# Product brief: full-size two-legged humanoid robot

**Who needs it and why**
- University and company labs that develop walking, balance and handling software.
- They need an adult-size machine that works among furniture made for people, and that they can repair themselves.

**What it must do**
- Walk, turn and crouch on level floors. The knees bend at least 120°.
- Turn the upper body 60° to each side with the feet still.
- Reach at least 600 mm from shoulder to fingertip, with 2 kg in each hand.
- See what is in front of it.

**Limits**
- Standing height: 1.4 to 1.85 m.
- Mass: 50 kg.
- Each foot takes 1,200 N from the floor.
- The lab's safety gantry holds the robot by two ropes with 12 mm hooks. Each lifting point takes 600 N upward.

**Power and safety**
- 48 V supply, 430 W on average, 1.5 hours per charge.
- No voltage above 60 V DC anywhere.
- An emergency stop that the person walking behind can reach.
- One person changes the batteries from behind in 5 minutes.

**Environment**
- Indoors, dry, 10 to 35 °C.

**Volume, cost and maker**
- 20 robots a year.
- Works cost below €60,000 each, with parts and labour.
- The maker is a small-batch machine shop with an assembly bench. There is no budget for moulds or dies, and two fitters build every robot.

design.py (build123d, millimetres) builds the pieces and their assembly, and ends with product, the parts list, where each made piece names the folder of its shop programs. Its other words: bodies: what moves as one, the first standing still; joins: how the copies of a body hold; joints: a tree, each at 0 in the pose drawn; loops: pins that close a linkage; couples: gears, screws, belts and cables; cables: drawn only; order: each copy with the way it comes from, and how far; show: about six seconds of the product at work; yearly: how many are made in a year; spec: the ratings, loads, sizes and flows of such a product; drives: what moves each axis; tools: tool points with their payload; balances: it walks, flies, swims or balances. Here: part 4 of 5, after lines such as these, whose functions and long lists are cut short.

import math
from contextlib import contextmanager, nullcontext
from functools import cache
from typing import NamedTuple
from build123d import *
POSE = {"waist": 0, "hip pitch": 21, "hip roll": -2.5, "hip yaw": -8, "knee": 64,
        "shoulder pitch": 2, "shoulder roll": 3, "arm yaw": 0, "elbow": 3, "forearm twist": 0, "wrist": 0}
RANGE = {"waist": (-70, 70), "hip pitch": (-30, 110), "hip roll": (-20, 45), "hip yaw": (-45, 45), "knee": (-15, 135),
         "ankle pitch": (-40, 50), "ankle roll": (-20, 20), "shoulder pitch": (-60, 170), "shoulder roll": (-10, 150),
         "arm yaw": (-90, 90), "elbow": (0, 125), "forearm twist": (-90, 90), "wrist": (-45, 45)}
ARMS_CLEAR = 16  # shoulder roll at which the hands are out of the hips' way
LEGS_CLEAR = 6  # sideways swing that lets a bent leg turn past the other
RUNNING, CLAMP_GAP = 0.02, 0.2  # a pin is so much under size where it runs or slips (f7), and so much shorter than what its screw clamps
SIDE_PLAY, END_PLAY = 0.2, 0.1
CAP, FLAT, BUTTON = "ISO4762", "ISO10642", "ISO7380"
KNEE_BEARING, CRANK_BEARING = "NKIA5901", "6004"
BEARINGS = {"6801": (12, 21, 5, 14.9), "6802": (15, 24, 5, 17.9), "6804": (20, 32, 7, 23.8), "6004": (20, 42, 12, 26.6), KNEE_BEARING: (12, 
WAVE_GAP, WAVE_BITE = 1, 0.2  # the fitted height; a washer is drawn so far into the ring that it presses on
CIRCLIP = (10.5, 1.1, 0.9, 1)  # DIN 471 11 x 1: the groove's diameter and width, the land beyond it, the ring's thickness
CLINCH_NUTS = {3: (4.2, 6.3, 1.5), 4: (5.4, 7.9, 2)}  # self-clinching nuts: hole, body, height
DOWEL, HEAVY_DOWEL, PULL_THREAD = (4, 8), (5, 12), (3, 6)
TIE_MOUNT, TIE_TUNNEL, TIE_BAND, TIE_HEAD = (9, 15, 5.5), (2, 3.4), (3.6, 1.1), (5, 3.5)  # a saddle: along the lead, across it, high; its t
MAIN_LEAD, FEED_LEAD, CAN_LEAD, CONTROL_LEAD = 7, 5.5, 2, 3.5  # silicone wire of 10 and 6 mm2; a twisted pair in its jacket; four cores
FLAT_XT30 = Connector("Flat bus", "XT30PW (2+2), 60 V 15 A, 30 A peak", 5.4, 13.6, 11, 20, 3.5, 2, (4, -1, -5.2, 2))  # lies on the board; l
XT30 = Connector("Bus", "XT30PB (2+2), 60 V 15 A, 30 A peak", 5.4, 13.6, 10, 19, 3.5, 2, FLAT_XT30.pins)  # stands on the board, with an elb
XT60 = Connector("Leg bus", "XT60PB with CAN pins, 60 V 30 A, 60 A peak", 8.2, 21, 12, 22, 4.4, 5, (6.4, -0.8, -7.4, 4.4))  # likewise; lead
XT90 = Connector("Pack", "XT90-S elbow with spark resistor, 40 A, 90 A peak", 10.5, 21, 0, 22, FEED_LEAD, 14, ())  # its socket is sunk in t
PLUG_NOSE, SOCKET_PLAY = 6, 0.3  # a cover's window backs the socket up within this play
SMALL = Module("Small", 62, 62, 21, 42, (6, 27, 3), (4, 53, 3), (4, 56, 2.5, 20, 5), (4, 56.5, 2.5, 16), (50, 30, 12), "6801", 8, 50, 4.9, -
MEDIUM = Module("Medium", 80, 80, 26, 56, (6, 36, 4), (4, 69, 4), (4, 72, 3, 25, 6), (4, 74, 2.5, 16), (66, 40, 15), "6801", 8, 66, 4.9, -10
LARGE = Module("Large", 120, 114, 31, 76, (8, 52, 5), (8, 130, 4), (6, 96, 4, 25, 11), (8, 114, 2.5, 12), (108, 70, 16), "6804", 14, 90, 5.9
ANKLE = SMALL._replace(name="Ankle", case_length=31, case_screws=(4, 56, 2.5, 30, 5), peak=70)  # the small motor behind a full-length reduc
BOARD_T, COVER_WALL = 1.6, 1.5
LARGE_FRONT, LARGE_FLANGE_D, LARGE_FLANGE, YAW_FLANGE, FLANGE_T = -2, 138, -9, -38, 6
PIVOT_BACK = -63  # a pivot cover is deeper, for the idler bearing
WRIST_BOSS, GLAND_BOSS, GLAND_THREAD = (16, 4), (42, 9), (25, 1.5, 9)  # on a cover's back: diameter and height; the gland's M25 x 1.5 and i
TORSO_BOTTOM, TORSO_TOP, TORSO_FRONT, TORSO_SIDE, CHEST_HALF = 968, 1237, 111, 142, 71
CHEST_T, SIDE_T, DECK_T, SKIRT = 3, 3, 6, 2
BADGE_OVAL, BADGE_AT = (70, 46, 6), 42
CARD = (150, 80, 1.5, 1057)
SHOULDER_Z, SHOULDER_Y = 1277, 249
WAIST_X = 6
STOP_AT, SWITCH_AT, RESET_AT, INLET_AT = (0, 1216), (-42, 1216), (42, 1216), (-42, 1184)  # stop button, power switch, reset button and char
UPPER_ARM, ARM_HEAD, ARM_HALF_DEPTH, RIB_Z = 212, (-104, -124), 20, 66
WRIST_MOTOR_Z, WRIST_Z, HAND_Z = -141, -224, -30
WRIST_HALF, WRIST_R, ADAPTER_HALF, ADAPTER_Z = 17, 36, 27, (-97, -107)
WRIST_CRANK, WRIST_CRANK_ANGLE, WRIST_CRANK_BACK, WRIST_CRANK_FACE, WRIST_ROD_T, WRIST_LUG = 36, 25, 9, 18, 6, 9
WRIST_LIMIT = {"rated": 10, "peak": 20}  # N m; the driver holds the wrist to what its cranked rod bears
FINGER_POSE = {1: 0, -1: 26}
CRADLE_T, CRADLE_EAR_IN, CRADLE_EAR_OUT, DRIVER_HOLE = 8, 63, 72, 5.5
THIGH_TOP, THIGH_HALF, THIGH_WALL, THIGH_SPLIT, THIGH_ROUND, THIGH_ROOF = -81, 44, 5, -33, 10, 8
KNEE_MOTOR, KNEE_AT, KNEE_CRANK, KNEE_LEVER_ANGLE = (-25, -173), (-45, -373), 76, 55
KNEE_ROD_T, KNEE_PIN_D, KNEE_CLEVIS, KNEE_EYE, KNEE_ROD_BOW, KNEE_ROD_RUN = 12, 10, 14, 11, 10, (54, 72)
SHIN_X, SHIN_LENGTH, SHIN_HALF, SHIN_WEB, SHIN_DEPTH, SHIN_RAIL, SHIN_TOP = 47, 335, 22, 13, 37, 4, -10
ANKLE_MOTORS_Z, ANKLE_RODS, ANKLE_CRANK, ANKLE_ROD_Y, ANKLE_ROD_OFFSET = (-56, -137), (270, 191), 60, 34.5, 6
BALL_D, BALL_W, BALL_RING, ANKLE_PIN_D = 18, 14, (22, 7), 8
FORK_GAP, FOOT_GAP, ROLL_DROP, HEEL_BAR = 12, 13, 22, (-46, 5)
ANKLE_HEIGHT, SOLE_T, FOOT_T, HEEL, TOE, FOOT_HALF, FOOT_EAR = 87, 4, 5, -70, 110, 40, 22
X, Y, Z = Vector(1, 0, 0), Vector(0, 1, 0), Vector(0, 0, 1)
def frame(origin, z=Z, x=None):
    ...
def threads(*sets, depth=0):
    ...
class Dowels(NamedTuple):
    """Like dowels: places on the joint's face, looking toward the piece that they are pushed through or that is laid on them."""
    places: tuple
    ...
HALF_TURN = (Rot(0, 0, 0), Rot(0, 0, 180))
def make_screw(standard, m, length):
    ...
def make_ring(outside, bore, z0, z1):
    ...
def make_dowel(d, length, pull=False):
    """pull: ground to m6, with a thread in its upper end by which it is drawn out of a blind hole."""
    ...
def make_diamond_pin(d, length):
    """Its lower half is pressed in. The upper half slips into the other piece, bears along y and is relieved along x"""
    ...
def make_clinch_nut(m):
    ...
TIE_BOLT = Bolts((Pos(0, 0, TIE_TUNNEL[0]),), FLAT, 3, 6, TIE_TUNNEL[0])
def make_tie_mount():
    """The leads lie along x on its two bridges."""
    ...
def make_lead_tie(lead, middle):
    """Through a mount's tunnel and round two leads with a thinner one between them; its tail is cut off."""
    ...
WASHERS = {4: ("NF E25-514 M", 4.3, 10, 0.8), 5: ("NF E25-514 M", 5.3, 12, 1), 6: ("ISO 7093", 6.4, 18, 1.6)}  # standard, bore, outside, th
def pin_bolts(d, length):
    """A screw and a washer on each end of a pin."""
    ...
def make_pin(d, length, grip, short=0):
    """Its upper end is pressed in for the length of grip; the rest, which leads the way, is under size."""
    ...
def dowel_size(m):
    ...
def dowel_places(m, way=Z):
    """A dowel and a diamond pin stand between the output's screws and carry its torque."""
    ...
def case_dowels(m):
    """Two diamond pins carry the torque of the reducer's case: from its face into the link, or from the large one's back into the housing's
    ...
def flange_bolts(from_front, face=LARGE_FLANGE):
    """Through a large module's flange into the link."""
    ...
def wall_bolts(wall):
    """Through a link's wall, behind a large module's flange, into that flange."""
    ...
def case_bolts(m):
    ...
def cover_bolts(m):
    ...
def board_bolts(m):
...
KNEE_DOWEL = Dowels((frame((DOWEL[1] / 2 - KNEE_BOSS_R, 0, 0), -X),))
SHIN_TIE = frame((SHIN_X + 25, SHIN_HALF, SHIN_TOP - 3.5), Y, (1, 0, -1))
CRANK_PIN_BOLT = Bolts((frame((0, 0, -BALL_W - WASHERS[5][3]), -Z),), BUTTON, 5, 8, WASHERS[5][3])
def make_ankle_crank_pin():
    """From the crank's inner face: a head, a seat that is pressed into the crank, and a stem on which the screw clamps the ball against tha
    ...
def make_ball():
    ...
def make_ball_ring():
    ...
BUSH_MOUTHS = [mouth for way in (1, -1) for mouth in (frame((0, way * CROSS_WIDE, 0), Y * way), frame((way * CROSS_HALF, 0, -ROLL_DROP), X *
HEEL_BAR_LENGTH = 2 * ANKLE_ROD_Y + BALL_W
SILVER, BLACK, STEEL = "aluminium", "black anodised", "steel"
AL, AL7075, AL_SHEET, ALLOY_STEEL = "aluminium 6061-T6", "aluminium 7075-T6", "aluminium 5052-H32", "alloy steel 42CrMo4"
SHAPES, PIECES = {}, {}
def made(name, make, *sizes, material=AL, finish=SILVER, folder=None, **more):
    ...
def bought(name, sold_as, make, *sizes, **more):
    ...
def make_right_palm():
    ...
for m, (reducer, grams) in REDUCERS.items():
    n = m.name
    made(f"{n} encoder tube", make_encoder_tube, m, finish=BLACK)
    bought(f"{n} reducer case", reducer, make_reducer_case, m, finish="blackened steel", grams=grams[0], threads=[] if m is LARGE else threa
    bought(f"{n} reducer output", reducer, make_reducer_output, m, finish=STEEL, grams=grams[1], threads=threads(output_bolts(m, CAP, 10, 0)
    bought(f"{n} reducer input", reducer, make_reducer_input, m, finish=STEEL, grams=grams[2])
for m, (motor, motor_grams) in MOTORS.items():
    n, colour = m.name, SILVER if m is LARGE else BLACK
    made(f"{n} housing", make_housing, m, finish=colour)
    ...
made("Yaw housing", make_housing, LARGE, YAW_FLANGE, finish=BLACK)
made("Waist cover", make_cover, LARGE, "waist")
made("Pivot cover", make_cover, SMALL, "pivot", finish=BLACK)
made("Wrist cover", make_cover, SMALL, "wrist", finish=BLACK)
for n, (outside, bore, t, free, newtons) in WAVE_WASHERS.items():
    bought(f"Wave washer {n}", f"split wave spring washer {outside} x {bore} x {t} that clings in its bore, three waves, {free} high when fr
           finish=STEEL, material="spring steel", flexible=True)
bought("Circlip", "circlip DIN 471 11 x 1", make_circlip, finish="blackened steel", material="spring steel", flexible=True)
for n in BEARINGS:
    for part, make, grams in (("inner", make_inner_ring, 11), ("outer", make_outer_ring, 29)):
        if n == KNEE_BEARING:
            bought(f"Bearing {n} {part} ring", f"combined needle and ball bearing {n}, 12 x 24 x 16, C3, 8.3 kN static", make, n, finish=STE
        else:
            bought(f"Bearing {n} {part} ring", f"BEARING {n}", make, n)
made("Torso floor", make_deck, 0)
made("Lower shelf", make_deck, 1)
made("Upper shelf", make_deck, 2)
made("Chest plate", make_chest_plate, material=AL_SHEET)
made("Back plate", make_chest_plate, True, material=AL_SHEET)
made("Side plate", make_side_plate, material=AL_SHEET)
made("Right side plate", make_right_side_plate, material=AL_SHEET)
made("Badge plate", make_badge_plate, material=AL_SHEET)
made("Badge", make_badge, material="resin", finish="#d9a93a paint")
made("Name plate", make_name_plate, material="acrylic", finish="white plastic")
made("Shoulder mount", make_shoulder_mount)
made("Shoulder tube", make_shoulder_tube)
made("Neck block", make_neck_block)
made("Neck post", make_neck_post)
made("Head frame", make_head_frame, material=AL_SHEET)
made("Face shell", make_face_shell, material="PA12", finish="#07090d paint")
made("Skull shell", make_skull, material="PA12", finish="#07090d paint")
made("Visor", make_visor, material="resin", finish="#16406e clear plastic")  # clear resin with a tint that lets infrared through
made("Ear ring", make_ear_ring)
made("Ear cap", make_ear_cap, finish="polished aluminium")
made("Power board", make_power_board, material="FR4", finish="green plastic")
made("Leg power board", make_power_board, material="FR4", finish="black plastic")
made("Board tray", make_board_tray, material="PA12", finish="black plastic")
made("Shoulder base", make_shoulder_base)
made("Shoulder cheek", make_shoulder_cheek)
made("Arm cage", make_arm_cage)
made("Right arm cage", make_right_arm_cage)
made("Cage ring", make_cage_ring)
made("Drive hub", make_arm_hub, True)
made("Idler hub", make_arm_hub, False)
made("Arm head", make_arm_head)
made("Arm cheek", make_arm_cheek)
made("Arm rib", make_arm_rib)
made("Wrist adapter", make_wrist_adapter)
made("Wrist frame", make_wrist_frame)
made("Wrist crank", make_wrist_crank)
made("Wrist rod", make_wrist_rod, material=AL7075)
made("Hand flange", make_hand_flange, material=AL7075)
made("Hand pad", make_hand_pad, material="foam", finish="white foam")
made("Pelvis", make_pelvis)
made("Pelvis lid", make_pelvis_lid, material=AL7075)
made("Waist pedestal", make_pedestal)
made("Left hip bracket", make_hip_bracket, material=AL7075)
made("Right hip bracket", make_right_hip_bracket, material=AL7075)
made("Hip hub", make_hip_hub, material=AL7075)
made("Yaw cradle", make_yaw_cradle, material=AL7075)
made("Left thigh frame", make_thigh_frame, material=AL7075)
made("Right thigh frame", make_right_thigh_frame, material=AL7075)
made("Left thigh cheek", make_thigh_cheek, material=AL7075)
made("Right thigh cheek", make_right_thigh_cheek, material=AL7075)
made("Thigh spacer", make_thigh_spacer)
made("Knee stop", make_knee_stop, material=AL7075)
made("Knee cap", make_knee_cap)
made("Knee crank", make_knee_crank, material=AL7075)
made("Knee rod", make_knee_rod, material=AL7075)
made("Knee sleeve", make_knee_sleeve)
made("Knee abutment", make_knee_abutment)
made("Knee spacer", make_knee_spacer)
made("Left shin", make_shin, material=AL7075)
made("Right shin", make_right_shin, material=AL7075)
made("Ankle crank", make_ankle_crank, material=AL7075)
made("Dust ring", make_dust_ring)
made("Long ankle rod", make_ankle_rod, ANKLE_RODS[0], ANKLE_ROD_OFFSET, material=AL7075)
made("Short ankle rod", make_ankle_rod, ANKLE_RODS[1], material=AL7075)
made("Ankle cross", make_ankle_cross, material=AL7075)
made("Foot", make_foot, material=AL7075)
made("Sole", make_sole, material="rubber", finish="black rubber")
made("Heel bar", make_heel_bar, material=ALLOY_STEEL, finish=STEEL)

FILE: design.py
PINS = {"Knee pin": (12, 2 * THIGH_HALF, THIGH_WALL, CLAMP_GAP), "Knee crank pin": (KNEE_PIN_D, 2 * KNEE_CLEVIS, 7.5), "Knee lever pin": (KNEE_PIN_D, 2 * SHIN_HALF, 15),
        "Ankle pin": (ANKLE_PIN_D, 2 * SHIN_HALF, 8.5), "Wrist pin": (WRIST_PIN_D, 2 * WRIST_HALF, 7.5),
        "Wrist crank pin": (WRIST_PIN_D, WRIST_CRANK_FACE - WRIST_CRANK_BACK + WRIST_ROD_T + 2 * SIDE_PLAY, 8.5),
        "Wrist lever pin": (WRIST_PIN_D, 2 * WRIST_HALF + WRIST_ROD_T + 2 * SIDE_PLAY, 20)}  # diameter, length, pressed length
for n, sizes in PINS.items():
    made(n, make_pin, *sizes, material=ALLOY_STEEL, finish=STEEL)
made("Ankle crank pin", make_ankle_crank_pin, material=ALLOY_STEEL, finish=STEEL)
BUSHES = {"Knee bush": (KNEE_PIN_D, KNEE_ROD_T), "Wrist bush": (WRIST_PIN_D, 15), "Wrist rod bush": (WRIST_PIN_D, WRIST_ROD_T)}
for n, (d, length) in BUSHES.items():
    bought(n, f"wrapped plain bush {d} x {d + 2} x {length}, PTFE lined", make_bush, d, length, finish="bronze", material="phosphor bronze")
bought("Ankle bush", "wrapped flanged bush 8 x 10 x 9.5, flange 15 x 1, PTFE lined", make_flanged_bush, finish="bronze", material="phosphor bronze")
bought("Lead sleeve", "silicone sleeve 4 x 5.6 x 7", make_ring, 5.6, 4, -7, 0, finish="white rubber", material="rubber")
bought("Knee buffer", "polyurethane buffer pad 12 x 30 x 20, 95 Shore A", make_knee_buffer, finish="black rubber", material="rubber")
bought("Waist gland", "cable gland M25 x 1.5 with a slit insert for leads of 5.5, 5.5 and 3.5", make_waist_gland, finish="black plastic", grams=16,
       threads=[{"male": True, "d": GLAND_THREAD[0], "pitch": GLAND_THREAD[1], "from": (0, 0, 0), "to": (0, 0, -GLAND_THREAD[2])}])
bought("Gland nut", "lock nut M25 x 1.5", make_gland_nut, finish="black plastic", grams=2,
       threads=[{"male": False, "d": GLAND_THREAD[0], "pitch": GLAND_THREAD[1], "from": (0, 0, -COVER_WALL), "to": (0, 0, -COVER_WALL - 5)}])
bought("Tie mount", "cable tie saddle 15 x 9 for a screw M3", make_tie_mount, finish="black plastic", material="PA6")
LEAD_TIES = {XT30.lead: "Lead tie", XT60.lead: "Leg lead tie", FEED_LEAD: "Feed tie"}
for lead, n in LEAD_TIES.items():
    bought(n, "cable tie 3.6 x 140", make_lead_tie, lead, CONTROL_LEAD if lead == FEED_LEAD else CAN_LEAD, finish="black plastic", material="PA6", flexible=True)
bought("Cage tie", "cable tie 3.6 x 140", make_cage_tie, finish="black plastic", material="PA6", flexible=True)
for m, (standard, bore, outside, t) in WASHERS.items():
    bought(f"Washer M{m}", f"washer {standard} {bore} x {outside} x {t}", make_ring, outside, bore, -t, 0, finish=STEEL, material="stainless steel 304")
for d, length in (DOWEL, HEAVY_DOWEL):
    bought(f"Dowel {d}x{length}", f"ISO2338 {d}x{length}", make_dowel, d, length)
    bought(f"Diamond pin {d}x{length}", f"straight diamond locating pin {d} x {length}, hardened, shank m6, head d8", make_diamond_pin, d, length, finish=STEEL, material=ALLOY_STEEL)
bought("Pull dowel 5x12", "dowel DIN 7979 D 5 m6 x 12, with M3 inside", make_dowel, *HEAVY_DOWEL, True, finish=STEEL, material=ALLOY_STEEL)
for m in CLINCH_NUTS:
    bought(f"Clinch nut M{m}", f"CLINCH M{m}", make_clinch_nut, m)
BALL_JOINT = "spherical plain bearing GEG10C, 22 x 7, with reducers to 8 x 14 for 25 degrees"
bought("Spherical bearing ball", BALL_JOINT, make_ball, finish=STEEL, grams=14)
bought("Spherical bearing ring", BALL_JOINT, make_ball_ring, finish=STEEL, grams=8)
bought("Lifting eye", "eye bolt DIN 580 M8", make_lifting_eye, finish=STEEL, grams=50, threads=[{"male": True, "d": 8, "pitch": 1.25, "from": (0, 0, 0), "to": (0, 0, -13)}])
bought("Board spacer", "spacer 6 x 3.2 x 5", make_ring, 6, 3.2, -STANDOFF, 0, finish="black plastic", material="PA6")
bought("Insert M3", "INSERT M3x4", make_ring, 4, 3, -4, 0)
bought("Battery", "cased lithium-ion battery pack 13S2P of 21700 cells, 48 V 8 Ah 40 A, with protection board and thermistor", make_battery, finish="#dfe2e8 plastic", grams=1950, threads=threads(BATTERY_INSERTS))
bought("Pack plug", f"keyed plug {XT90.sold_as}", make_plug, XT90, finish="yellow plastic", grams=XT90.grams)
for n, sold_as, colour, grams in (("Inertial unit", "inertial measurement unit 12 V 1 W, CAN", "black plastic", 30),
                                  ("Motion computer", "fanless motion controller 12 V 20 W, six terminated CAN FD ports, digital inputs and outputs", "black paint", 380),
                                  ("Converter", "DC converter 48 V to 12 V 120 W", "aluminium", 220),
                                  ("Contactor", "DC contactor 48 V 100 A, coil 12 V 2 W, with precharge and mirror contact", "black plastic", 180),
                                  ("Main fuse", "fuse block 58 V, breaking 1 kA, with fuses of 40, 40, 10 and 5 A and return bar", "yellow plastic", 60),
                                  ("Leg fuse", "bolt-down fuse 60 A 58 V, breaking 1 kA, in its holder", "black plastic", 40),
                                  ("Brake chopper", "brake chopper for 48 V, clamping at 57 V, with resistor of 2 ohm, 500 J, thermal fuse 150 C and fault contact", "aluminium", 90),
                                  ("Chopper fuse", "slow fuse 10 A 58 V, 150 A2s, breaking 1 kA, in its holder", "black plastic", 20),
                                  ("Safety relay", "safety relay 12 V, two channels, monitored manual reset, delayed contacts", "yellow plastic", 100),
                                  ("Vision computer", "computer 12 V 40 W with fan", "#4a6078 paint", 560)):
    bought(n, sold_as, make_equipment, n, finish=colour, grams=grams, threads=threads(equipment_bolts(n)))
bought("Depth camera", "stereo depth camera USB 5 V 2 W", make_camera, finish="dark grey plastic", grams=72, threads=threads(CAMERA_BOLTS))
STOP = "emergency stop button 22 mm, latching, 2 NC, 24 V 3 A"
bought("Stop button", STOP, make_stop_button, finish="red plastic", grams=45, threads=[{"male": True, "d": 22, "pitch": 1, "from": (0, 0, 0), "to": (0, 0, -14)}])
bought("Power switch", "push button switch 22 mm, flat, latching, 48 V 5 A", make_power_switch, finish=STEEL, grams=35, threads=PIECES["Stop button"]["threads"])
bought("Reset button", "push button switch 22 mm, flat, momentary, 24 V 3 A", make_power_switch, finish="blue plastic", grams=20, threads=PIECES["Stop button"]["threads"])
bought("Charging inlet", "keyed panel socket 22 mm, two poles, touch-proof, 60 V 15 A", make_charging_inlet, finish="black plastic", grams=15, threads=PIECES["Stop button"]["threads"])
bought("Panel nut", "ring nut M22 x 1", make_stop_nut, finish="black plastic", grams=3, threads=[{"male": False, "d": 22, "pitch": 1, "from": (0, 0, -CHEST_T), "to": (0, 0, -CHEST_T - 5)}])
HAND = "five-finger robot hand with worm gear actuators, linked fingertips and controller, 48 V 30 W"
bought("Left palm", HAND, make_palm, finish=SILVER, grams=400, threads=threads(HAND_BOLTS.at(Pos(0, 0, -HAND_Z))))
bought("Right palm", HAND, make_right_palm, finish=SILVER, grams=400, threads=threads(HAND_BOLTS.at(Pos(0, 0, -HAND_Z))))
bought("Finger", HAND, make_finger, finish=SILVER, grams=16)
bought("Fingertip", HAND, make_fingertip, finish="black plastic", grams=10)
bought("Finger link", HAND, make_finger_link, finish=STEEL, grams=1)
bought("Cable tie", "cable tie 4.8 x 300", make_cable_tie, finish="black plastic", grams=2, flexible=True)


# ======== Putting it together

PLACES, BODIES, JOINS, JOINTS, LOOPS, COUPLES, DRIVES, TOOLS, CABLES = {}, {"pelvis": []}, [], [], [], [], [], [], []
STEPS, LINKS = [[]], {}


class Link(NamedTuple):
    """A body and a frame on it. The frame is given for the left side; side = -1 mirrors all that is put on it."""
    body: str
    place: Location
    side: int = 1

    def __mul__(self, local):
        return self._replace(place=self.place * local)

    def named(self, name):
        return ("left " if self.side > 0 else "right ") + name

    def handed(self, name):
        return self.named(name).capitalize()

    def way(self, v):
        v = (Location((0, 0, 0), self.place.orientation) * Pos(v)).position
        return Vector(v.X, v.Y * self.side, v.Z)

    def point(self, p=(0, 0, 0)):
        p = (self.place * Pos(p)).position
        return Vector(p.X, p.Y * self.side, p.Z)

    def add(self, piece, like="y"):
        """A copy of a piece; like names the axis across which the piece is its own mirror image."""
        flip = lambda axis: self.side if like == axis else 1
        PLACES.setdefault(piece, []).append(frame(self.point(), self.way(Z) * flip("z"), self.way(X) * flip("x")))
        copy = f"{piece}-{len(PLACES[piece])}"
        BODIES.setdefault(self.body, []).append(copy)
        return copy

    def step(self, copies, way, travel):
        """way is where they come from, or a list of moves from their place outward."""
        moves = {"path": [self.way(move) for move in way]} if isinstance(way, list) else {"from": self.way(way), "travel": travel}
        STEPS[-1].append({"put": list(copies), **(moves if STEPS[-1] else {})})

    def put(self, piece, way=Z, travel=100, like="y", **joins):
        copy = self.add(piece, like)
        self.step([copy], way, travel)
        JOINS.extend([copy, other, how] for how, other in joins.items())
        return copy

    def screw(self, *sets, recess=0):
        """Every screw in metal is set with medium thread locker"""
        for b in sets:
            name = {CAP: "Cap screw", FLAT: "Countersunk screw", BUTTON: "Button screw"}[b.standard] + b.name[len(b.standard):]
            bought(name, b.name, make_screw, b.standard, b.m, b.length, finish="blackened steel" if b.standard == CAP else STEEL)
            ways = {}
            for place in b.places:
                at = self * place * Pos(0, 0, -b.head)
                ways.setdefault(tuple(round(v, 3) + 0 for v in at.way(Z)), (at, []))[1].append(at.add(name))
            for at, copies in ways.values():
                at.step(copies, Z, b.head + b.length + recess + 2)

    def dowels(self, s, tight_in, kind="Dowel"):
        d, length = s.size
        for place in s.places:
            (self * place * Pos(0, 0, -length / 2)).put(f"{kind} {d}x{length}", Z, length + 2, press=tight_in)

    def pin_pair(self, s, tight_in, piloted=False):
        """Two pins that go in although the distance of their holes scatters: a dowel, and a diamond pin that is relieved toward it.
        Where a pilot about this frame's z centres the pieces, both are diamond pins, relieved toward that axis, and only carry torque."""
        first = s.places[0].position
        self.dowels(s._replace(places=() if piloted else s.places[:1]), tight_in)
        for place in s.places if piloted else s.places[1:]:
            at = place.position
            self.dowels(s._replace(places=[frame(at, Plane(place).z_dir, at - (Z * at.Z if piloted else first))]), tight_in, "Diamond pin")

    def tie(self, piece, about, like="y"):
        copy = self.add(piece, like)
        STEPS[-1].append({"put": [copy], "in_place": "tied"})
        JOINS.append([copy, about, "tie"])

    def anchor(self, lead):
        """A tie mount about this frame's origin, with its screw and its tie, which is drawn tight once the leads are laid."""
        mount = self.put("Tie mount", Z, 10)
        self.screw(TIE_BOLT, recess=TIE_MOUNT[2])
        self.tie(LEAD_TIES[lead], mount)

    def pin(self, piece, tight_in):
        """A pin about this frame's origin, pressed in from above, and a screw in each end."""
        d, length = PINS[piece][:2]
        copy = self.put(piece, Z, length + 5, press=tight_in)
        self.pin_ends(d, length)
        return copy

    def pin_ends(self, d, length):
        ends = pin_bolts(d, length)
        for place in ends.places:
            (self * place).put(f"Washer M{ends.m}", Z, 10)
        self.screw(ends)

    def sheet(self, piece, way, travel, *sets):
        """A sheet that comes with its self-clinching nuts."""
        with aside(f"{piece.lower()} {len(PLACES.get(piece, ())) + 1}", self, way, travel):
            copy = self.put(piece)
            for mouth in (p for b in sets for p in b.mouths()):
                (self * mouth * frame((0, 0, -SIDE_T), -Z)).put("Clinch nut M4", Z, 5, press=copy)
        return copy

    def bearing(self, name, turning, way, **joins):
        """The outer ring on this body and the inner one on turning."""
        rings = self.add(f"Bearing {name} outer ring"), self._replace(body=turning).add(f"Bearing {name} inner ring")
        self.step(rings, way, 70)
        JOINS.extend([rings[0], other, how] for how, other in joins.items())
        return rings[1]

    def hinge(self, name, body, axis, angle=0, limits=None, kind="hinge"):
        joint = {"name": name, "type": kind, "on": self.body, "moves": body, "at": self.point(), "axis": self.way(axis) * self.side}
        if limits:
            joint["range"] = [round(v - angle, 1) for v in limits]
        JOINTS.append(joint)
        LINKS[body] = Link(body, self.place * Location((0, 0, 0), tuple(axis), angle), self.side)
        return LINKS[body]

    def axis(self, name, body, axis, angle=None):
        """One of a limb's main axes."""
        beyond = self.hinge(self.named(name), self.named(body), axis, POSE[name] if angle is None else angle, RANGE[name])
        if name in ("hip pitch", "hip roll", "hip yaw", "wrist"):  # no latch: the controller swings the other limb clear first
            JOINTS[-1]["after"] = {self.named("shoulder roll"): ARMS_CLEAR - POSE["shoulder roll"]}
        if name == "hip yaw":
            JOINTS[-1]["after"][self.named("hip roll")] = LEGS_CLEAR
        return beyond

    def loop(self, other, axis, kind=None):
        LOOPS.append({"between": [self.body, other.body], "at": self.point(), "axis": self.way(axis), **({"type": kind} if kind else {})})


@contextmanager
def aside(name, link, way, travel=150):
    """What is put meanwhile is built aside, and then comes in along way."""
    STEPS.append([])
    yield
    steps = STEPS.pop()
    STEPS[-1].append({"group": name, "steps": steps})
    link.step(["@" + name], way, travel)


MODULE_AT, TIED = {}, {}
FINGERS = ("forefinger", "middle finger", "ring finger", "little finger", "thumb")


def module(m, joint, fixed, output, way, axis=None, housing=None, cover=None, idler=None, ties=(), **drive):
    """A joint module. fixed and output are its frame on the two bodies; it turns joint, and drives axis if that is another one.
    ties: (port, side, lead) for each port of a large one whose leads cross a joint."""
    motor = SMALL if m is ANKLE else m
    n, z, width, behind = motor.name, motor.z, BEARINGS[m.bearing][2], Pos(0, 0, motor.case_length - m.case_length)
    about = next(j for j in JOINTS if j["name"] == joint)
    rotor, rear = fixed._replace(body=f"{joint} rotor"), fixed * behind
    JOINTS.append({"name": rotor.body, "type": "hinge", "on": fixed.body, "moves": rotor.body, "at": fixed.point(), "axis": about["axis"]})
    with aside(f"{joint} module", fixed, way, 110):
        shell = rear.put(housing or f"{n} housing")
        stator = rear.put(f"{n} stator", -Z, 40, glue=shell)
        with aside(f"{joint} rotor set", fixed, -Z, 70):
            shaft = (rotor * behind).put(f"{n} rotor shaft")
            magnets = (rotor * behind).put(f"{n} magnet rotor", -Z, 50, glue=shaft)
            JOINS.append([(rear * Pos(0, 0, z["front bearing"] - width)).bearing(m.bearing, rotor.body, Z, glue=shell), shaft, "press"])
            JOINS.append([(rear * Pos(0, 0, z["rear bearing"] - width)).bearing(m.bearing, rotor.body, -Z), shaft, "press"])
        with aside(f"{joint} shield set", fixed, -Z, 30):
            shield = rear.put(f"{n} end shield")
            (rear * Pos(0, 0, z["rear bearing"] - width - WAVE_GAP)).put(f"Wave washer {m.bearing}", Z, 12, press=shield)
            if m is not LARGE:
                (rear * Pos(0, -lead_radius(m) * fixed.side, z["pilot"])).put("Lead sleeve", Z, 10, press=shield)
        (rotor * behind).put(f"{n} motor encoder ring", -Z, 20, glue=shaft)
        if m is not LARGE:  # the wave generator comes loose with its unit, and is fixed on the shaft first
            gear = rotor.put(f"{m.name} reducer input", Z, 20)
            (rotor * Pos(0, 0, shaft_levels(m)[1] + CIRCLIP[1] - CIRCLIP[3])).put("Circlip", Z, 10, snap=shaft)
        with aside(f"{joint} reducer", fixed, Z, 90):  # it slips on by hand, and comes off again with its screws
            unit = [fixed.add(f"{m.name} reducer case"), output.add(f"{m.name} reducer output")]
            if m is LARGE:
                gear = rotor.add("Large reducer input")
            fixed.step(unit + [gear] * (m is LARGE), Z, 50)
            (fixed * Pos(0, 0, m.z["web"] + 0.4 * m.o_ring[1])).put(f"{n} O-ring", -Z, 10)
            output.pin_pair(Dowels(dowel_places(m), dowel_size(m)), unit[1])
            fixed.pin_pair(case_dowels(m), unit[0], piloted=True)
            tube = output.put(f"{m.name} encoder tube", Z, 90, press=unit[1], glue=unit[1])  # into a bore H7, with retaining compound under its head
        fixed.screw(case_bolts(m))
        with aside(f"{joint} driver", fixed, -Z, 20):
            board = (rear * frame((0, 0, z["board"]), -Z, X)).put(f"{n} driver board")
            rear.put(f"{n} output encoder head", -Z, 10, solder=board)
            sockets = [(rear * socket_place(motor, port)).put(f"{m.connector.name} connector", -X if motor is SMALL else Z, 10, solder=board) for port in (1, -1)]
        rear.screw(board_bolts(motor))
        (output * behind).put(f"{n} output encoder ring", -Z, 20, press=tube, glue=tube)  # with weak retainer at its lip; it is drawn off warm to change the board or the reducer
        with aside(f"{joint} cover", fixed, -Z, 30) if ties or cover == "Waist cover" else nullcontext():
            lid = rear.put(cover or f"{n} cover", -Z, 30)
            for port, side, lead in ties:
                (rear * cover_tie(port, side) * frame((0, 0, -COVER_WALL), -Z)).put(f"Clinch nut M{TIE_BOLT.m}", Z, 5, press=lid)
                (rear * cover_tie(port, side)).anchor(lead)
            if cover == "Waist cover":
                (rear * GLAND_AT).put("Waist gland", Z, 12)
                (rear * GLAND_AT).put("Gland nut", -Z, 20)
        rear.screw(cover_bolts(motor))
        if cover == "Wrist cover":
            (rear * WRIST_COVER_TIE).anchor(m.connector.lead)
        if idler:
            idler = (rear * Pos(0, 0, PIVOT_BACK)).bearing("6802", output.body, -Z, press=lid)
    MODULE_AT[joint], TIED[joint] = (motor, rear, sockets), {port: (side, lead) for port, side, lead in ties}
    COUPLES.append({"follows": rotor.body, "drive": joint, "ratio": m.ratio if about["on"] == fixed.body else -m.ratio, "between": [gear, unit[1]], "unit": True})
    DRIVES.append({"joint": axis or joint, "by": [stator, magnets], "rated": m.rated, "peak": m.peak, "speed": m.speed, "brake": False, **drive})
    return idler


def plug_in(*joints, last=False):
    """The harness is plugged into modules that are already mounted; last: the bus ends here."""
    for m, link, sockets in (MODULE_AT[joint] for joint in joints):
        for port, socket, part in zip((1, -1), sockets, ("plug", "terminator" if last else "plug")):
            (link * socket_place(m, port)).put(f"{m.connector.name} {part}", Z, PLUG_NOSE + 2, press=socket)


def power_board(at, piece, bolts):
    for place in POWER_BOLTS.places:
        (at * place * Pos(0, 0, -BOARD_T)).put("Board spacer", Z, 20)
    at.put(piece, Z, 40)
    at.screw(bolts)


def equipment(torso, deck):
    for name in (n for n in EQUIPMENT if EQUIPMENT[n][1] == deck):
        at = torso * equipment_place(name)
        at.put(name, Z, 80)
        at.screw(equipment_bolts(name))


def shoulder_mount(torso, side):
    """Gives the link beyond the shoulder's pitch axis."""
    mount = (torso * SHOULDER)._replace(side=side)
    yoke = mount.axis("shoulder pitch", "shoulder yoke", -Y)
    with aside(mount.named("shoulder mount"), mount, Y, 100):
        mount.put("Shoulder mount", like="x")
        module(MEDIUM, mount.named("shoulder pitch"), mount * SHOULDER_MODULE, yoke * SHOULDER_MODULE, -Z)
        mount.screw(SHOULDER_MODULE_BOLTS.at(SHOULDER_MODULE))
        plug_in(mount.named("shoulder pitch"))
        (mount * EYE_BOLT.places[0] * Rot(0, 0, 90)).put("Lifting eye", Z, 20)
        (mount * POST_TIE).anchor(XT30.lead)
    mount.screw(MOUNT_BOLTS)
    return yoke


def build_torso(pelvis):
    torso = pelvis.hinge("waist", "torso", Z, POSE["waist"], RANGE["waist"]) * Pos(-WAIST_X, 0, 0)
    torso.put("Torso floor")
    module(LARGE, "waist", torso * WAIST, pelvis * ON_WAIST, Z, cover="Waist cover")
    torso.screw(wall_bolts(DECK_T).at(WAIST))
    plug_in("waist", last=True)
    equipment(torso, 0)
    sides, flanks = [torso * turn for turn in HALF_TURN], [torso._replace(side=side) for side in (1, -1)]
    sides[0].sheet("Side plate", Y, 60, *SIDE_NUTS)
    sides[0].screw(SIDE_BOLTS[0])
    with aside("lower shelf", torso, -Y, 290):
        torso.put("Lower shelf")
        equipment(torso, 1)
    sides[0].screw(SIDE_BOLTS[1])
    flanks[1].sheet("Right side plate", Y, 60, *SIDE_NUTS)
    sides[1].screw(*SIDE_BOLTS)
    sides[1].put("Back plate", X, 60)
    sides[1].screw(lap_bolts((1, 1), (1, -1), rear=True), CHEST_BOLTS[0])
    with aside("upper shelf", torso, Z, 150):
        torso.put("Upper shelf")
        equipment(torso, 2)
        power_board(torso * POWER_BOARD_AT, "Power board", POWER_BOLTS)
    sides[1].screw(CHEST_BOLTS[1])
    for piece, at in (("Charging inlet", INLET_AT), ("Stop button", STOP_AT), ("Power switch", SWITCH_AT), ("Reset button", RESET_AT)):
        button = sides[1] * frame((TORSO_FRONT, *at), X)
        button.put(piece, Z, 40)
        button.put("Panel nut", -Z, 32)
    yokes = [shoulder_mount(torso, 1)]
    with aside("shoulder tube", torso, [-Y * 48, Z * 140]):
        (torso * SHOULDER).put("Shoulder tube")
        torso.put("Neck block")
        torso.put("Neck post")
        torso.screw(NECK_BOLTS)
    yokes.append(shoulder_mount(torso, -1))
    (torso * SHOULDER).screw(TUBE_BOLTS.at(*HALF_TURN))
    plate = torso.sheet("Badge plate", X, 100, BADGE_FOOT_BOLTS)
    torso.screw(BADGE_BOLTS)
    chest = torso.put("Chest plate", X, 60)
    torso.screw(lap_bolts((1, 1), (1, -1)), *CHEST_BOLTS, BADGE_FOOT_BOLTS)
    (torso * BADGE_FACE.location * Pos(0, BADGE_AT)).put("Badge", Z, 30, glue=plate)
    (torso * frame((TORSO_FRONT, 0, CARD[3]), X, Y)).put("Name plate", Z, 30, glue=chest)
    with aside("head frame", torso, Z, 50):
        torso.put("Head frame")
        torso.put("Depth camera", X, 30)
        torso.screw(CAMERA_BOLTS)
    torso.screw(HEAD_FRAME_BOLTS)
    with aside("face", torso, X, 130):
        face = torso.put("Face shell")
        torso.put("Visor", X, 60, glue=face)
    torso.put("Skull shell", -X, 100)
    for ear in (side * EAR for side in sides):
        ring = ear.put("Ear ring", Z, 30)
        ear.screw(EAR_BOLTS)
        ear.put("Ear cap", Z, 30, glue=ring)
    for flank in flanks:  # each pack slides in from behind, and out again after its plug and three screws; the two are fitted at equal charge
        pack = (flank * BATTERY_AT).put("Battery", -X, 180)
        flank.screw(BATTERY_BOLTS)
        (flank * BATTERY_AT * BATTERY_SOCKET).put("Pack plug", Z, PLUG_NOSE + 2, like="x", press=pack)
    return torso, yokes

def build_cage(cage, fork, below, hinge, twist, way):
    """A cage with its two modules goes between the cheeks of fork, and is hung on two hubs."""
    with aside(cage.body + " cage", cage, way, 150):
        body = cage.put("Arm cage" if cage.side > 0 else "Right arm cage")
        with aside(cage.body + " twist drive", cage, -Z, 80):
            module(SMALL, cage.named(twist), cage * TWIST_MODULE, below * TWIST_MODULE, Z)
            ring = (cage * TWIST_MODULE).put("Cage ring", Z, 20)
            cage.screw(RING_MOUNT_BOLTS.at(TWIST_MODULE))
        cage.dowels(RING_DOWELS, ring)
        cage.screw(RING_BOLTS)
        idler = module(SMALL, cage.named(hinge), cage * HINGE_MODULE, fork * HINGE_MODULE, -Z, cover="Pivot cover", idler=True)
        cage.screw(EAR_MOUNT_BOLTS.at(HINGE_MODULE))
        plug_in(cage.named(twist), cage.named(hinge))
    front, rear = fork * frame((0, 0, 0), X, Y), fork * frame((0, 0, 0), -X, Y)
    front.put("Drive hub", Z, 30)
    front.screw(HUB_BOLTS, DRIVE_HUB_BOLTS.at(TO_HUB))
    rear.put("Idler hub", Z, 30, press=idler)
    rear.screw(HUB_BOLTS)
    (cage * Pos(0, 0, CAGE_TIE_Z)).tie("Cage tie", body, like="z")


def build_finger(knuckle, name, bend, limits):
    """Finger, tip and the link that curls the tip as the knuckle bends. Past 50 degrees the tip pushes the foam sleeve aside."""
    name, (link_angle, tip_angle) = knuckle.named(name), finger_angles(bend)
    finger = knuckle.hinge(name, name, -X, bend, limits)
    JOINTS[-1]["after"] = {knuckle.named("shoulder roll"): ARMS_CLEAR - POSE["shoulder roll"]}  # a hanging hand lies against the hip; the controller swings it clear first
    root, joint = Pos(0, *LINK_ROOT), Pos(0, *FINGER_JOINT)
    tip = (finger * joint).hinge(f"{name} tip", f"{name} tip", -X, tip_angle) * joint.inverse()
    rod = (knuckle * root).hinge(f"{name} link", f"{name} link", -X, link_angle) * root.inverse()
    (rod * Pos(0, *LINK_END)).loop(tip, X)
    return finger.add("Finger", "x"), tip.add("Fingertip", "x"), rod.add("Finger link", "x")


def build_arm(yoke):
    base = (yoke * SHOULDER_MODULE).put("Shoulder base", Z, 40)
    yoke.screw(YOKE_OUTPUT_BOLTS.at(SHOULDER_MODULE))
    for place in YOKE_CHEEKS:
        yoke.pin_pair(YOKE_DOWELS.at(place), base)
        (yoke * place).put("Shoulder cheek", Z, 30)
        yoke.screw(YOKE_BOLTS.at(place))
    fork = yoke * Pos(0, SHOULDER_Y, 0)
    shoulder = fork.axis("shoulder roll", "shoulder", X)
    upper = shoulder.axis("arm yaw", "upper arm", Z)
    build_cage(shoulder, fork, upper, "shoulder roll", "arm yaw", Y)
    head = upper.put("Arm head", -Z, 30)
    upper.screw(ARM_HEAD_OUTPUT_BOLTS.at(TWIST_MODULE))
    for place in ARM_CHEEKS:
        upper.pin_pair(ARM_HEAD_DOWELS.at(place), head)
        (upper * place).put("Arm cheek", Z, 30)
        upper.screw(ARM_HEAD_BOLTS.at(place))
    upper.put("Arm rib", X, 60)
    upper.screw(RIB_BOLTS.at(*ARM_CHEEKS))
    fork = upper * Pos(0, 0, -UPPER_ARM)
    elbow = fork.axis("elbow", "elbow", -Y)
    forearm = elbow.axis("forearm twist", "forearm", Z)
    quarter = Rot(0, 0, 90)
    build_cage(elbow * quarter, fork * quarter, forearm, "elbow", "forearm twist", -Z)
    adapter = forearm.put("Wrist adapter", -Z, 30)
    forearm.screw(ADAPTER_OUTPUT_BOLTS.at(TWIST_MODULE))

    hand = (forearm * Pos(0, 0, WRIST_Z)).axis("wrist", "hand", X)
    crank = (forearm * Pos(0, 0, WRIST_MOTOR_Z)).hinge(hand.named("wrist crank"), hand.named("wrist crank"), X, POSE["wrist"])
    rod = (crank * Pos(0, *WRIST_LEVER)).hinge(hand.named("wrist rod"), hand.named("wrist rod"), X, -POSE["wrist"])
    eyes = rod * frame((WRIST_ROD_X[0] + WRIST_ROD_T / 2, 0, 0), X), rod * frame((WRIST_ROD_X[1] + WRIST_ROD_T / 2, 0, WRIST_Z - WRIST_MOTOR_Z), X)
    eyes[1].loop(hand, Z)
    crank *= frame((WRIST_MODULE.position.X, 0, 0), X, (0, *WRIST_LEVER))
    with aside(hand.named("wrist"), forearm, -Z, 60):
        fork = forearm.put("Wrist frame")
        module(SMALL, crank.body, forearm * WRIST_MODULE, crank, -Z, axis=hand.named("wrist"), cover="Wrist cover", **WRIST_LIMIT)
        forearm.screw(EAR_MOUNT_BOLTS.at(WRIST_MODULE))
        with aside(hand.named("wrist linkage"), crank, Z, 40):
            arm = crank.put("Wrist crank")
            with aside(rod.body, crank, Z, 20):
                bar = rod.put("Wrist rod")
                for eye in eyes:
                    eye.put("Wrist rod bush", Z, 20, press=bar)
            (crank * frame((WRIST_CRANK, 0, WRIST_CRANK_BACK + PINS["Wrist crank pin"][1] / 2), -Z, X)).pin("Wrist crank pin", arm)
        crank.screw(WRIST_CRANK_BOLTS)
    forearm.dowels(ADAPTER_DOWELS, adapter, "Pull dowel")
    forearm.screw(ADAPTER_BOLTS)
    plug_in(hand.named("wrist crank"))
    palm = hand * Pos(0, 0, HAND_Z)
    with aside(hand.body, hand, [-Z * 3, Y * 80]):
        unit = [palm.add(hand.handed("palm"))]
        for name, at in zip(FINGERS, KNUCKLES):
            parts = build_finger(palm * at, name, *((0, (0, 54)) if name == "thumb" else (FINGER_POSE[hand.side], (0, 80))))
            unit += parts
            DRIVES.append({"joint": hand.named(name), "by": [unit[0], parts[0]], "rated": 0.6, "peak": 1, "speed": 260, "brake": False})
        palm.step(unit, Z, 50)
        flange = hand.put("Hand flange", Z, 30, like="x")
        (hand * frame((0, 0, 0), X)).put("Wrist bush", Z, 40, press=flange)
        hand.screw(HAND_BOLTS)
    (forearm * frame((0, 0, WRIST_Z), X)).pin("Wrist pin", fork)
    (hand * frame((PINS["Wrist lever pin"][1] / 2 - WRIST_HALF, *WRIST_LEVER), -X)).pin("Wrist lever pin", flange)
    (forearm * WRIST_TIE).anchor(XT30.lead)
    pad = palm.add("Hand pad")
    STEPS[-1].append({"put": [pad], "in_place": "wound"})  # the foam is wrapped round once
    palm.tie("Cable tie", pad, like="x")
    JOINS.append([pad, unit[0], "press"])  # it is the tie that presses it on the cuff
    TOOLS.append({"on": unit[0], "at": palm.point((0, -22, -150)), "payload_kg": 2})  # inside the curled fingers


def build_pelvis(pelvis):
    with aside("pelvis lid", pelvis, -Z, 60):
        pelvis.put("Pelvis lid")
        with aside("board tray", pelvis, Z, 60):
            tray = pelvis.put("Board tray")
            for place in TRAY_BOARD_BOLTS.at(LEG_BOARD_AT).mouths():
                (pelvis * place).put("Insert M3", Z, 10, press=tray)  # knurled and melted in
            power_board(pelvis * LEG_BOARD_AT, "Leg power board", TRAY_BOARD_BOLTS)
        pelvis.screw(TRAY_BOLTS)
        (pelvis * FEED_TIE).anchor(FEED_LEAD)
        (pelvis * ON_WAIST).put("Waist pedestal", -Z, 30)
    pelvis.screw(WAIST_BOLTS.at(ON_WAIST))
    brackets = []
    with aside("pelvis", pelvis, -Z, 60):
        pelvis.put("Pelvis")
        for side in (1, -1):
            at = pelvis._replace(side=side) * HIP_MODULE
            output = at.axis("hip pitch", "hip bracket", -Z)
            module(LARGE, at.named("hip pitch"), at * Rot(0, 0, 90), output, Z, ties=[(-1, -1, XT60.lead)])
            at.screw(flange_bolts(True))
            plug_in(at.named("hip pitch"))
            brackets.append(output * ON_BRACKET.inverse())
    pelvis.screw(LID_BOLTS)
    return brackets


def ankle_angles(shin):
    """Pitch and roll that lay the sole level."""
    up = (Location((0, 0, 0), shin.orientation).inverse() * Pos(Z)).position
    return -math.degrees(math.atan2(up.X, up.Z)), -math.degrees(math.asin(up.Y))


def build_leg(bracket):
    named, handed = bracket.named, bracket.handed
    hip = bracket.axis("hip roll", "hip cradle", X)
    thigh = hip.axis("hip yaw", "thigh", Z)
    bracket.put(handed("hip bracket"), HIP_AXIS, 40)
    bracket.screw(BRACKET_BOLTS.at(ON_BRACKET))
    with aside(hip.body, hip, -Z, 130):
        cradle = hip.put("Yaw cradle")
        idler = (hip * HIP_HUB * Pos(0, 0, CRADLE_EAR_OUT - BEARINGS["6804"][2])).bearing("6804", bracket.body, Z, press=cradle)
    module(LARGE, named("hip roll"), bracket * ROLL_MODULE, hip * ROLL_MODULE, -Z, ties=[(1, 1, XT60.lead), (-1, -1, XT60.lead)])
    bracket.screw(flange_bolts(False).at(ROLL_MODULE))
    hip.screw(CRADLE_BOLTS.at(ROLL_MODULE))  # through the holes in the bracket's front plate
    (bracket * HIP_HUB).put("Hip hub", Z, 30, press=idler)
    bracket.screw(HIP_HUB_BOLTS.at(HIP_HUB))
    module(LARGE, named("hip yaw"), hip * YAW_MODULE, thigh * YAW_MODULE, Z, housing="Yaw housing", ties=[(1, -1, XT60.lead), (-1, -1, XT60.lead)])
    hip.screw(flange_bolts(True, YAW_FLANGE).at(YAW_MODULE))
    plug_in(named("hip roll"), named("hip yaw"))
    side_wall = thigh.put(handed("thigh frame"), -Z, 60)
    thigh.screw(THIGH_BOLTS.at(YAW_MODULE))

    # The knee is a parallelogram: crank and lever stay parallel.
    knee = thigh * Pos(KNEE_AT[0], 0, KNEE_AT[1])
    shin = knee.axis("knee", "shin", Y)
    crank = (thigh * Pos(KNEE_MOTOR[0], 0, KNEE_MOTOR[1])).hinge(named("knee crank"), named("knee crank"), Y, POSE["knee"])
    lever = Vector(KNEE_LEVER[0], 0, KNEE_LEVER[1])
    rod = (crank * Pos(lever)).hinge(named("knee rod"), named("knee rod"), Y, -POSE["knee"])
    rod *= frame((0, 0, 0), Y, (KNEE_AT[0] - KNEE_MOTOR[0], 0, KNEE_AT[1] - KNEE_MOTOR[1]))
    (rod * Pos(KNEE_ROD_LENGTH, 0, 0)).loop(shin, Z)
    crank *= frame((0, KNEE_MODULE.position.Y, 0), -Y, lever)
    module(LARGE, crank.body, thigh * KNEE_MODULE, crank, Z, axis=named("knee"), ties=[(1, 1, XT30.lead), (-1, 1, XT60.lead)])
    thigh.screw(wall_bolts(THIGH_WALL).at(KNEE_MODULE))
    plug_in(crank.body)
    with aside(named("knee linkage"), crank, Z, 100):
        arm = crank.put("Knee crank")
        JOINS.append([(thigh * KNEE_CAP * Pos(0, 0, CAP_BEARING)).bearing(CRANK_BEARING, crank.body, Z), arm, "press"])  # by its inner ring, with the crank flat on the anvil
        with aside(rod.body, rod, X, 60):
            bar = rod.put("Knee rod", like="z")
            for x in (0, KNEE_ROD_LENGTH):
                (rod * Pos(x, 0, 0)).put("Knee bush", Z, 20, press=bar)
        (crank * Pos(KNEE_CRANK, 0, KNEE_MODULE.position.Y)).pin("Knee crank pin", arm)
    crank.screw(KNEE_CRANK_BOLTS)
    with aside(named("thigh spacer"), thigh, -X, 100):
        thigh.put("Thigh spacer")
        (thigh * SPACER_TIE).anchor(XT30.lead)
    with aside(named("knee stop"), thigh, -Y, 30):
        stop = (thigh * KNEE_STOP).put("Knee stop", glue=side_wall)
        (thigh * KNEE_STOP).put("Knee buffer", X, 20, glue=stop)
    thigh.pin_pair(SEAM_DOWELS, side_wall)
    thigh.put(handed("thigh cheek"), -Y, 30)
    thigh.screw(THIGH_SEAM_BOLTS, SPACER_BOLTS)
    (thigh * KNEE_CAP).put("Knee cap", Z, 30)  # slips over the crank's bearing by hand
    thigh.screw(KNEE_CAP_BOLTS.at(KNEE_CAP))

    pitch, roll = ankle_angles(shin.place)
    ankle = shin * Pos(SHIN_X, 0, -SHIN_LENGTH)
    cross = ankle.axis("ankle pitch", "ankle cross", -Y, pitch)
    foot = (cross * Pos(0, 0, -ROLL_DROP)).axis("ankle roll", "foot", X, roll) * Pos(0, 0, ROLL_DROP)
    rods = []
    with aside(shin.body, shin, -Z, 150):
        shank = shin.put(handed("shin"))
        (shin * frame((0, 0, 0), Y, X)).put("Knee abutment", Z, 40, glue=shank)
        shin.dowels(KNEE_DOWEL, shank)
        (shin * SHIN_TIE).anchor(XT30.lead)
        for y in (1, -1):  # each bearing is pressed home by its outer ring; the pin later slips through the inner ones
            (shin * frame((0, y * SHIN_HALF, 0), -Y * y)).bearing(KNEE_BEARING, thigh.body, -Z, press=shank)
            if y > 0:
                (knee * frame((0, 0, 0), Y, X)).put("Knee spacer", -Z, 40)
        for place, length, name, piece, own, other, share in zip(ANKLE_MODULES, ANKLE_RODS, ("outer", "inner"), ("Long ankle rod", "Short ankle rod"), ("pitch", "roll"), ("roll", "pitch"), (-HEEL_BAR[0], ANKLE_ROD_Y)):
            y = math.copysign(ANKLE_ROD_Y, place.position.Y)
            centre = shin * Pos(SHIN_X, y, place.position.Z)
            heel = foot * Pos(HEEL_BAR[0], y, HEEL_BAR[1])
            to = (centre.place.inverse() * heel.place).position
            far = math.hypot(to.X, to.Z)
            angle = math.degrees(math.atan2(to.Z, -to.X) + math.acos((ANKLE_CRANK ** 2 + to.length ** 2 - length ** 2) / (2 * ANKLE_CRANK * far)))
            crank = centre.hinge(named(f"{name} ankle crank"), named(f"{name} ankle crank"), Y, angle)
            top = crank * Pos(-ANKLE_CRANK, 0, 0)
            along = (top.place.inverse() * heel.place).position
            eye = top * frame((0, 0, 0), Y - along * (along.Y / along.length ** 2), along)
            rod = eye.hinge(named(f"{name} ankle rod"), named(f"{name} ankle rod"), X, kind="ball")
            heel._replace(body=rod.body).loop(foot, Y, "ball")
            crank *= frame((0, place.position.Y - y, 0), Y * y, -X)
            gain = 2 * share / ANKLE_CRANK  # both motors work each axis; the figures are the pair's at mid-travel, listed under one of them
            module(ANKLE, crank.body, shin * place, crank, -Z, axis=named(f"ankle {own}"),
                   **{"rated": int(ANKLE.rated * gain), "peak": int(ANKLE.peak * gain), "speed": int(2 * ANKLE.speed / gain), "with": named(f"ankle {other}")})
            shin.screw(EAR_MOUNT_BOLTS.at(place))
            plug_in(crank.body, last=name == "outer")
            rods.append((crank, rod, heel, piece, length, y))
    for y in (1, -1):
        (knee * frame((0, 0, 0), Y * y, X)).put("Knee sleeve", -X, 60)
    (knee * frame((0, 0, 0), Y)).pin("Knee pin", side_wall)  # its screws clamp walls, sleeves, inner rings and spacer into one stack
    (shin * frame(lever, Y)).pin("Knee lever pin", shank)

    with aside(foot.body, shin, -Z, 60):
        plate = foot.put("Foot")
        foot.put("Sole", -Z, 20, glue=plate)
        heel_bar = foot * frame((HEEL_BAR[0], 0, HEEL_BAR[1]), Y)
        bar = heel_bar.put("Heel bar", Z, 60, press=plate)
        with aside(cross.body, cross, Y, 40):
            block = cross.put("Ankle cross")
            for mouth in BUSH_MOUTHS:
                (cross * mouth).put("Ankle bush", Z, 15, press=block)
        (foot * frame((0, 0, -ROLL_DROP), X)).pin("Ankle pin", plate)
    (ankle * frame((0, 0, 0), Y)).pin("Ankle pin", shank)
    for crank, rod, heel, piece, length, y in rods:
        stud = crank * Pos(ANKLE_CRANK, 0, CRANK_ARM[0])
        with aside(rod.body, heel, Y * math.copysign(1, y), 50):
            link_rod = rod.put(piece, like="z")
            balls = []
            for x, ball in ((0, stud * Pos(0, 0, -BALL_W / 2)), (length, heel * frame((0, 0, 0), Y))):
                pair = (rod * Pos(x, 0, 0)).add("Spherical bearing ring"), ball.add("Spherical bearing ball")
                rod.step(pair, Z, 20)
                JOINS.append([pair[0], link_rod, "press"])
                balls.append(pair[1])
            with aside(crank.body + " arm", stud, Z, 20):
                arm = crank.put("Ankle crank")
                pin = stud.put("Ankle crank pin", Z, 30, press=arm)
                crank.put("Dust ring", -Z, 15, glue=arm)
            (stud * CRANK_PIN_BOLT.places[0]).put(f"Washer M{CRANK_PIN_BOLT.m}", Z, 10)
            stud.screw(CRANK_PIN_BOLT)
        crank.screw(ANKLE_CRANK_BOLTS, recess=CRANK_ARM[1] - ANKLE_CRANK_BOLTS.grip)
        JOINS.extend([[balls[0], pin, "press"], [balls[1], bar, "press"]])
    heel_bar.pin_ends(ANKLE_PIN_D, HEEL_BAR_LENGTH)


def sole_height():
    turn = lambda axis, angle: Location((0, 0, 0), tuple(axis), angle)
    thigh = HIP_MODULE * turn(-Z, POSE["hip pitch"]) * ON_BRACKET.inverse() * turn(X, POSE["hip roll"]) * turn(Z, POSE["hip yaw"])
    shin = thigh * Pos(KNEE_AT[0], 0, KNEE_AT[1]) * turn(Y, POSE["knee"])
    roll_axis = shin * Pos(SHIN_X, 0, -SHIN_LENGTH) * turn(-Y, ankle_angles(shin)[0]) * Pos(0, 0, -ROLL_DROP)
    return roll_axis.position.Z + ROLL_DROP - ANKLE_HEIGHT


def build():
    pelvis = Link("pelvis", Pos(WAIST_X, 0, -sole_height()))
    torso, yokes = build_torso(pelvis)
    for bracket in build_pelvis(pelvis):
        build_leg(bracket)
    for yoke in yokes:
        build_arm(yoke)
    wire(pelvis, torso)


def copies(name):
    shape = SHAPES[name]()
    return [place * shape for place in PLACES[name]]



def across(side, way):
    side = side - way * way.dot(side)
    return side.normalized() if side.length > 0.05 else Plane((0, 0, 0), z_dir=way).x_dir


def cable(d, colour, *stations, shift=0):
    """Through stations (link, point), or (link, point, heading) at a plug or a tie; shift moves it aside, to lie next to another one."""
    points, ways, sides, held = [s[0].point(s[1]) for s in stations], [], [], 0
    for k, (link, _, *heading) in enumerate(stations):
        before, after = points[k] - points[max(k - 1, 0)], points[min(k + 1, len(points) - 1)] - points[k]
        ways.append((link.way(heading[0]) if heading else sum((v.normalized() for v in (before, after) if v.length), Vector())).normalized())
        sides.append(sides[-1] - (ways[-2] + ways[-1]) * (sides[-1].dot(ways[-1]) / (1 + ways[-2].dot(ways[-1]))) if k else across(link.way(Y), ways[0]))
        if k and heading:  # the leads arrive level with each plug and tie
            twist = (sides[k].get_signed_angle(across(link.way(Y), ways[k]), ways[k]) + 90) % 180 - 90
            for j in range(held + 1, k + 1):
                share = 1 if j == k else min((j - held - 1) / max(k - held - 2, 1), 1)
                sides[j] = sides[j].rotate(Axis((0, 0, 0), ways[j]), twist * share)
            held = k
    through = [[s[0].body, p + side * shift, way] for s, p, way, side in zip(stations, points, ways, sides)]
    CABLES.append({"d": d, "finish": f"{colour} rubber", "through": through})


def pair(d, *stations, apart=0, colours=("red", "black")):
    """A supply lead and its return."""
    for colour, way in zip(colours, (1, -1)):
        cable(d, colour, *stations, shift=way * (d / 2 + apart / 2 + 0.1))


def bus(c, *stations, colours=("red", "black")):
    """Supply and return of the size that suits the connector, with the CAN pair between them."""
    pair(c.lead, *stations, apart=CAN_LEAD, colours=colours)
    cable(CAN_LEAD, "black", *stations)


def tied(mount, lead=XT30.lead, way=1, y=0):
    """Where leads lie on a tie mount."""
    return mount, (0, y, TIE_MOUNT[2] + lead / 2), X * way

def plug(joint, port, leaving=True):
    """Where the leads leave the plug on a module's +x or -x side: outward, or from an elbow that is turned toward the axis and through a tie on the cover."""
    m, link, _ = MODULE_AT[joint]
    c, at, way = m.connector, link * socket_place(m, port), 1 if leaving else -1
    if c is FLAT_XT30:
        return [(at, (0, 0, c.mated), Z * way)]
    out = -1 if port in TIED[joint] else 1
    stations = [(at, (out * (c.thick / 2 - 0.2), 0, c.mated - c.lead / 2 - 1), X * out * way)]
    if port in TIED[joint]:
        side, lead = TIED[joint][port]
        stations.append(tied(link * cover_tie(port, side), lead, way))
    return stations[::way]


def via(link, *points):
    return [(link, p) for p in points]


def outlet(board, outlets, k):
    """The top of a straight plug on the power board."""
    y, c, _ = outlets[k]
    return board * Pos(OUTLET_X, y, BOARD_T + c.mated) * Rot(0, 0, 90), (0, 0, 0), Z


def wire_cage(cage, hinge, twist, loop, colours=("red", "black")):
    """The loop from above goes through the cage's tie to the twist module, and on to the hinge module. Gives the start of the next loop, through the same tie."""
    c, inner, outer = XT30, (cage * cage_lead(0), (0, 0, 0), X), (cage * cage_lead(1), (0, 0, 0), X)
    bus(c, *loop, outer, *via(cage, (-31, 45, -63), (-14, 60, -64), (-2, 58, -45)), *plug(twist, 1, False), colours=colours)
    bus(c, *plug(twist, -1), *via(cage, (-6, -51, -28), (-22, -51, -12)), *plug(hinge, -1, False))
    return [*plug(hinge, 1), *via(cage, (-24, 51, -12)), inner]


def wire_arm(torso, side):
    trunk = torso._replace(side=side)
    name, chest, c = trunk.named, trunk * SHOULDER, XT30
    shoulder, upper, elbow, forearm, hand = (LINKS[name(n)] for n in ("shoulder", "upper arm", "elbow", "forearm", "hand"))
    pitch, roll, yaw, bend, twist, wrist = (name(n) for n in ("shoulder pitch", "shoulder roll", "arm yaw", "elbow", "forearm twist", "wrist crank"))
    across_chest = via(torso, (54, 24, 1226), (76, -14, 1248)) if side < 0 else via(torso, (58, 64, 1236))
    bus(c, outlet(torso * POWER_BOARD_AT, MAIN_OUTLETS, 0 if side > 0 else 1), *across_chest, *via(chest, (72, 62, -8), (54, 94, 2)), *plug(pitch, 1, False))
    arch = [*plug(pitch, -1), *via(chest, (-47, 95, 16), (-30, 88, 46), (-24, 102, 72), (-20, 130, 76)), tied(chest * POST_TIE),
            *via(shoulder, (-40, -48, 142), (-55, 27, 147), (-52, 84, 90), (-50, 72, 20), (-42, 46, -18))]
    down_the_arm = [*via(shoulder, (-38, 30, -72)), *via(upper, (-66, 34, -108), (-108, 30, -150), (-104, 0, -180)), *via(elbow, (-66, -42, 20), (-46, -42, -18))]
    down_the_forearm = [*via(elbow, (-32, -38, -70), (-76, -24, -96)), *via(forearm, (-150, 10, -138), (-130, 16, -184), (-80, 6, -186)), tied(forearm * WRIST_MODULE * WRIST_COVER_TIE),
                        *via(forearm, (-66, 0, -110), (-66, 0, -88), (-47, 0, -82)), *plug(wrist, 1, False)]
    from_shoulder = wire_cage(shoulder, roll, yaw, arch, ("black", "black"))
    from_elbow = wire_cage(elbow * Rot(0, 0, 90), bend, twist, from_shoulder + down_the_arm)
    bus(c, *from_elbow, *down_the_forearm)
    bus(c, *plug(wrist, -1), tied(forearm * WRIST_TIE), *via(hand, (-40, -6, -2), (-66, -12, -8), (-68, -8, -30)), (hand * Pos(0, 0, HAND_Z), HAND_LEAD, X))


def wire_leg(pelvis, side):
    hips = pelvis._replace(side=side)
    name, c = hips.named, XT60
    cradle, thigh, shin = (LINKS[name(n)] for n in ("hip cradle", "thigh", "shin"))
    bracket = LINKS[name("hip bracket")] * ON_BRACKET.inverse()
    pitch, roll, yaw, knee, outer, inner = (name(n) for n in ("hip pitch", "hip roll", "hip yaw", "knee crank", "outer ankle crank", "inner ankle crank"))
    level = LEG_BOARD_AT.position.Z + 6.5 * side
    elbow_plug = pelvis * LEG_BOARD_AT, (OUTLET_X + c.thick / 2, LEG_OUTLETS[side < 0][0], BOARD_T + c.mated - c.lead / 2 - 1), X
    tray = via(pelvis, (62, -128, level), (82, -102, level), (62, -81, level), (26 - 4 * side, -86 - 3 * side, level - 3), (9 - 6 * side, -86 - 3 * side, 908), (20 - 6 * side, -62, 888 + 3 * side))
    bus(c, elbow_plug, *tray, (hips, (56, -4 if side > 0 else 38, 884)), (hips, (60, 19, 860)), *plug(pitch, 1, False))
    bus(c, *plug(pitch, -1), *via(hips, (-32, 45, 888), (-76, 46, 866), (-130, 56, 850)), *via(bracket, (-206, -62, 76), (-196, -76, 30), (-168, -56, 10)), *plug(roll, 1, False))
    bus(c, *plug(roll, -1), *via(bracket, (-158, 62, -18), (-134, 96, -40), (-86, 104, -20)), *via(cradle, (-36, 76, 4)), *plug(yaw, -1, False))
    bus(c, *plug(yaw, 1), *via(cradle, (2, 76, -6), (-60, 98, -42)), *via(thigh, (-168, 107, -82), (-214, 136, -190), (-190, 148, -278), (-120, 130, -268), (-84, 114, -204)), *plug(knee, -1, False))
    c = FLAT_XT30
    bus(c, *plug(knee, 1), *via(thigh, (-84, 96, -146), (-104, 58, -120), (-98, 28, -135), (-84, 29, -228), (-58, 30, -264)), tied(thigh * SPACER_TIE), *via(thigh, (8, 30, -296), (-2, 31, -352)),
        *via(shin, (48, 31, 10)), tied(shin * SHIN_TIE), *via(shin, (92, 38, -44), (84, 57, -72), (60, 57, -80)), *plug(inner, 1, False))
    bus(c, *plug(inner, -1), *via(shin, (SHIN_X + 2, 46, -198), (SHIN_X + 8, 0, -214), (SHIN_X + 42, -46, -188), (SHIN_X + 46, -60, -130), (SHIN_X + 34, -60, -106), (SHIN_X + 10, -57, -110)), *plug(outer, -1, False))
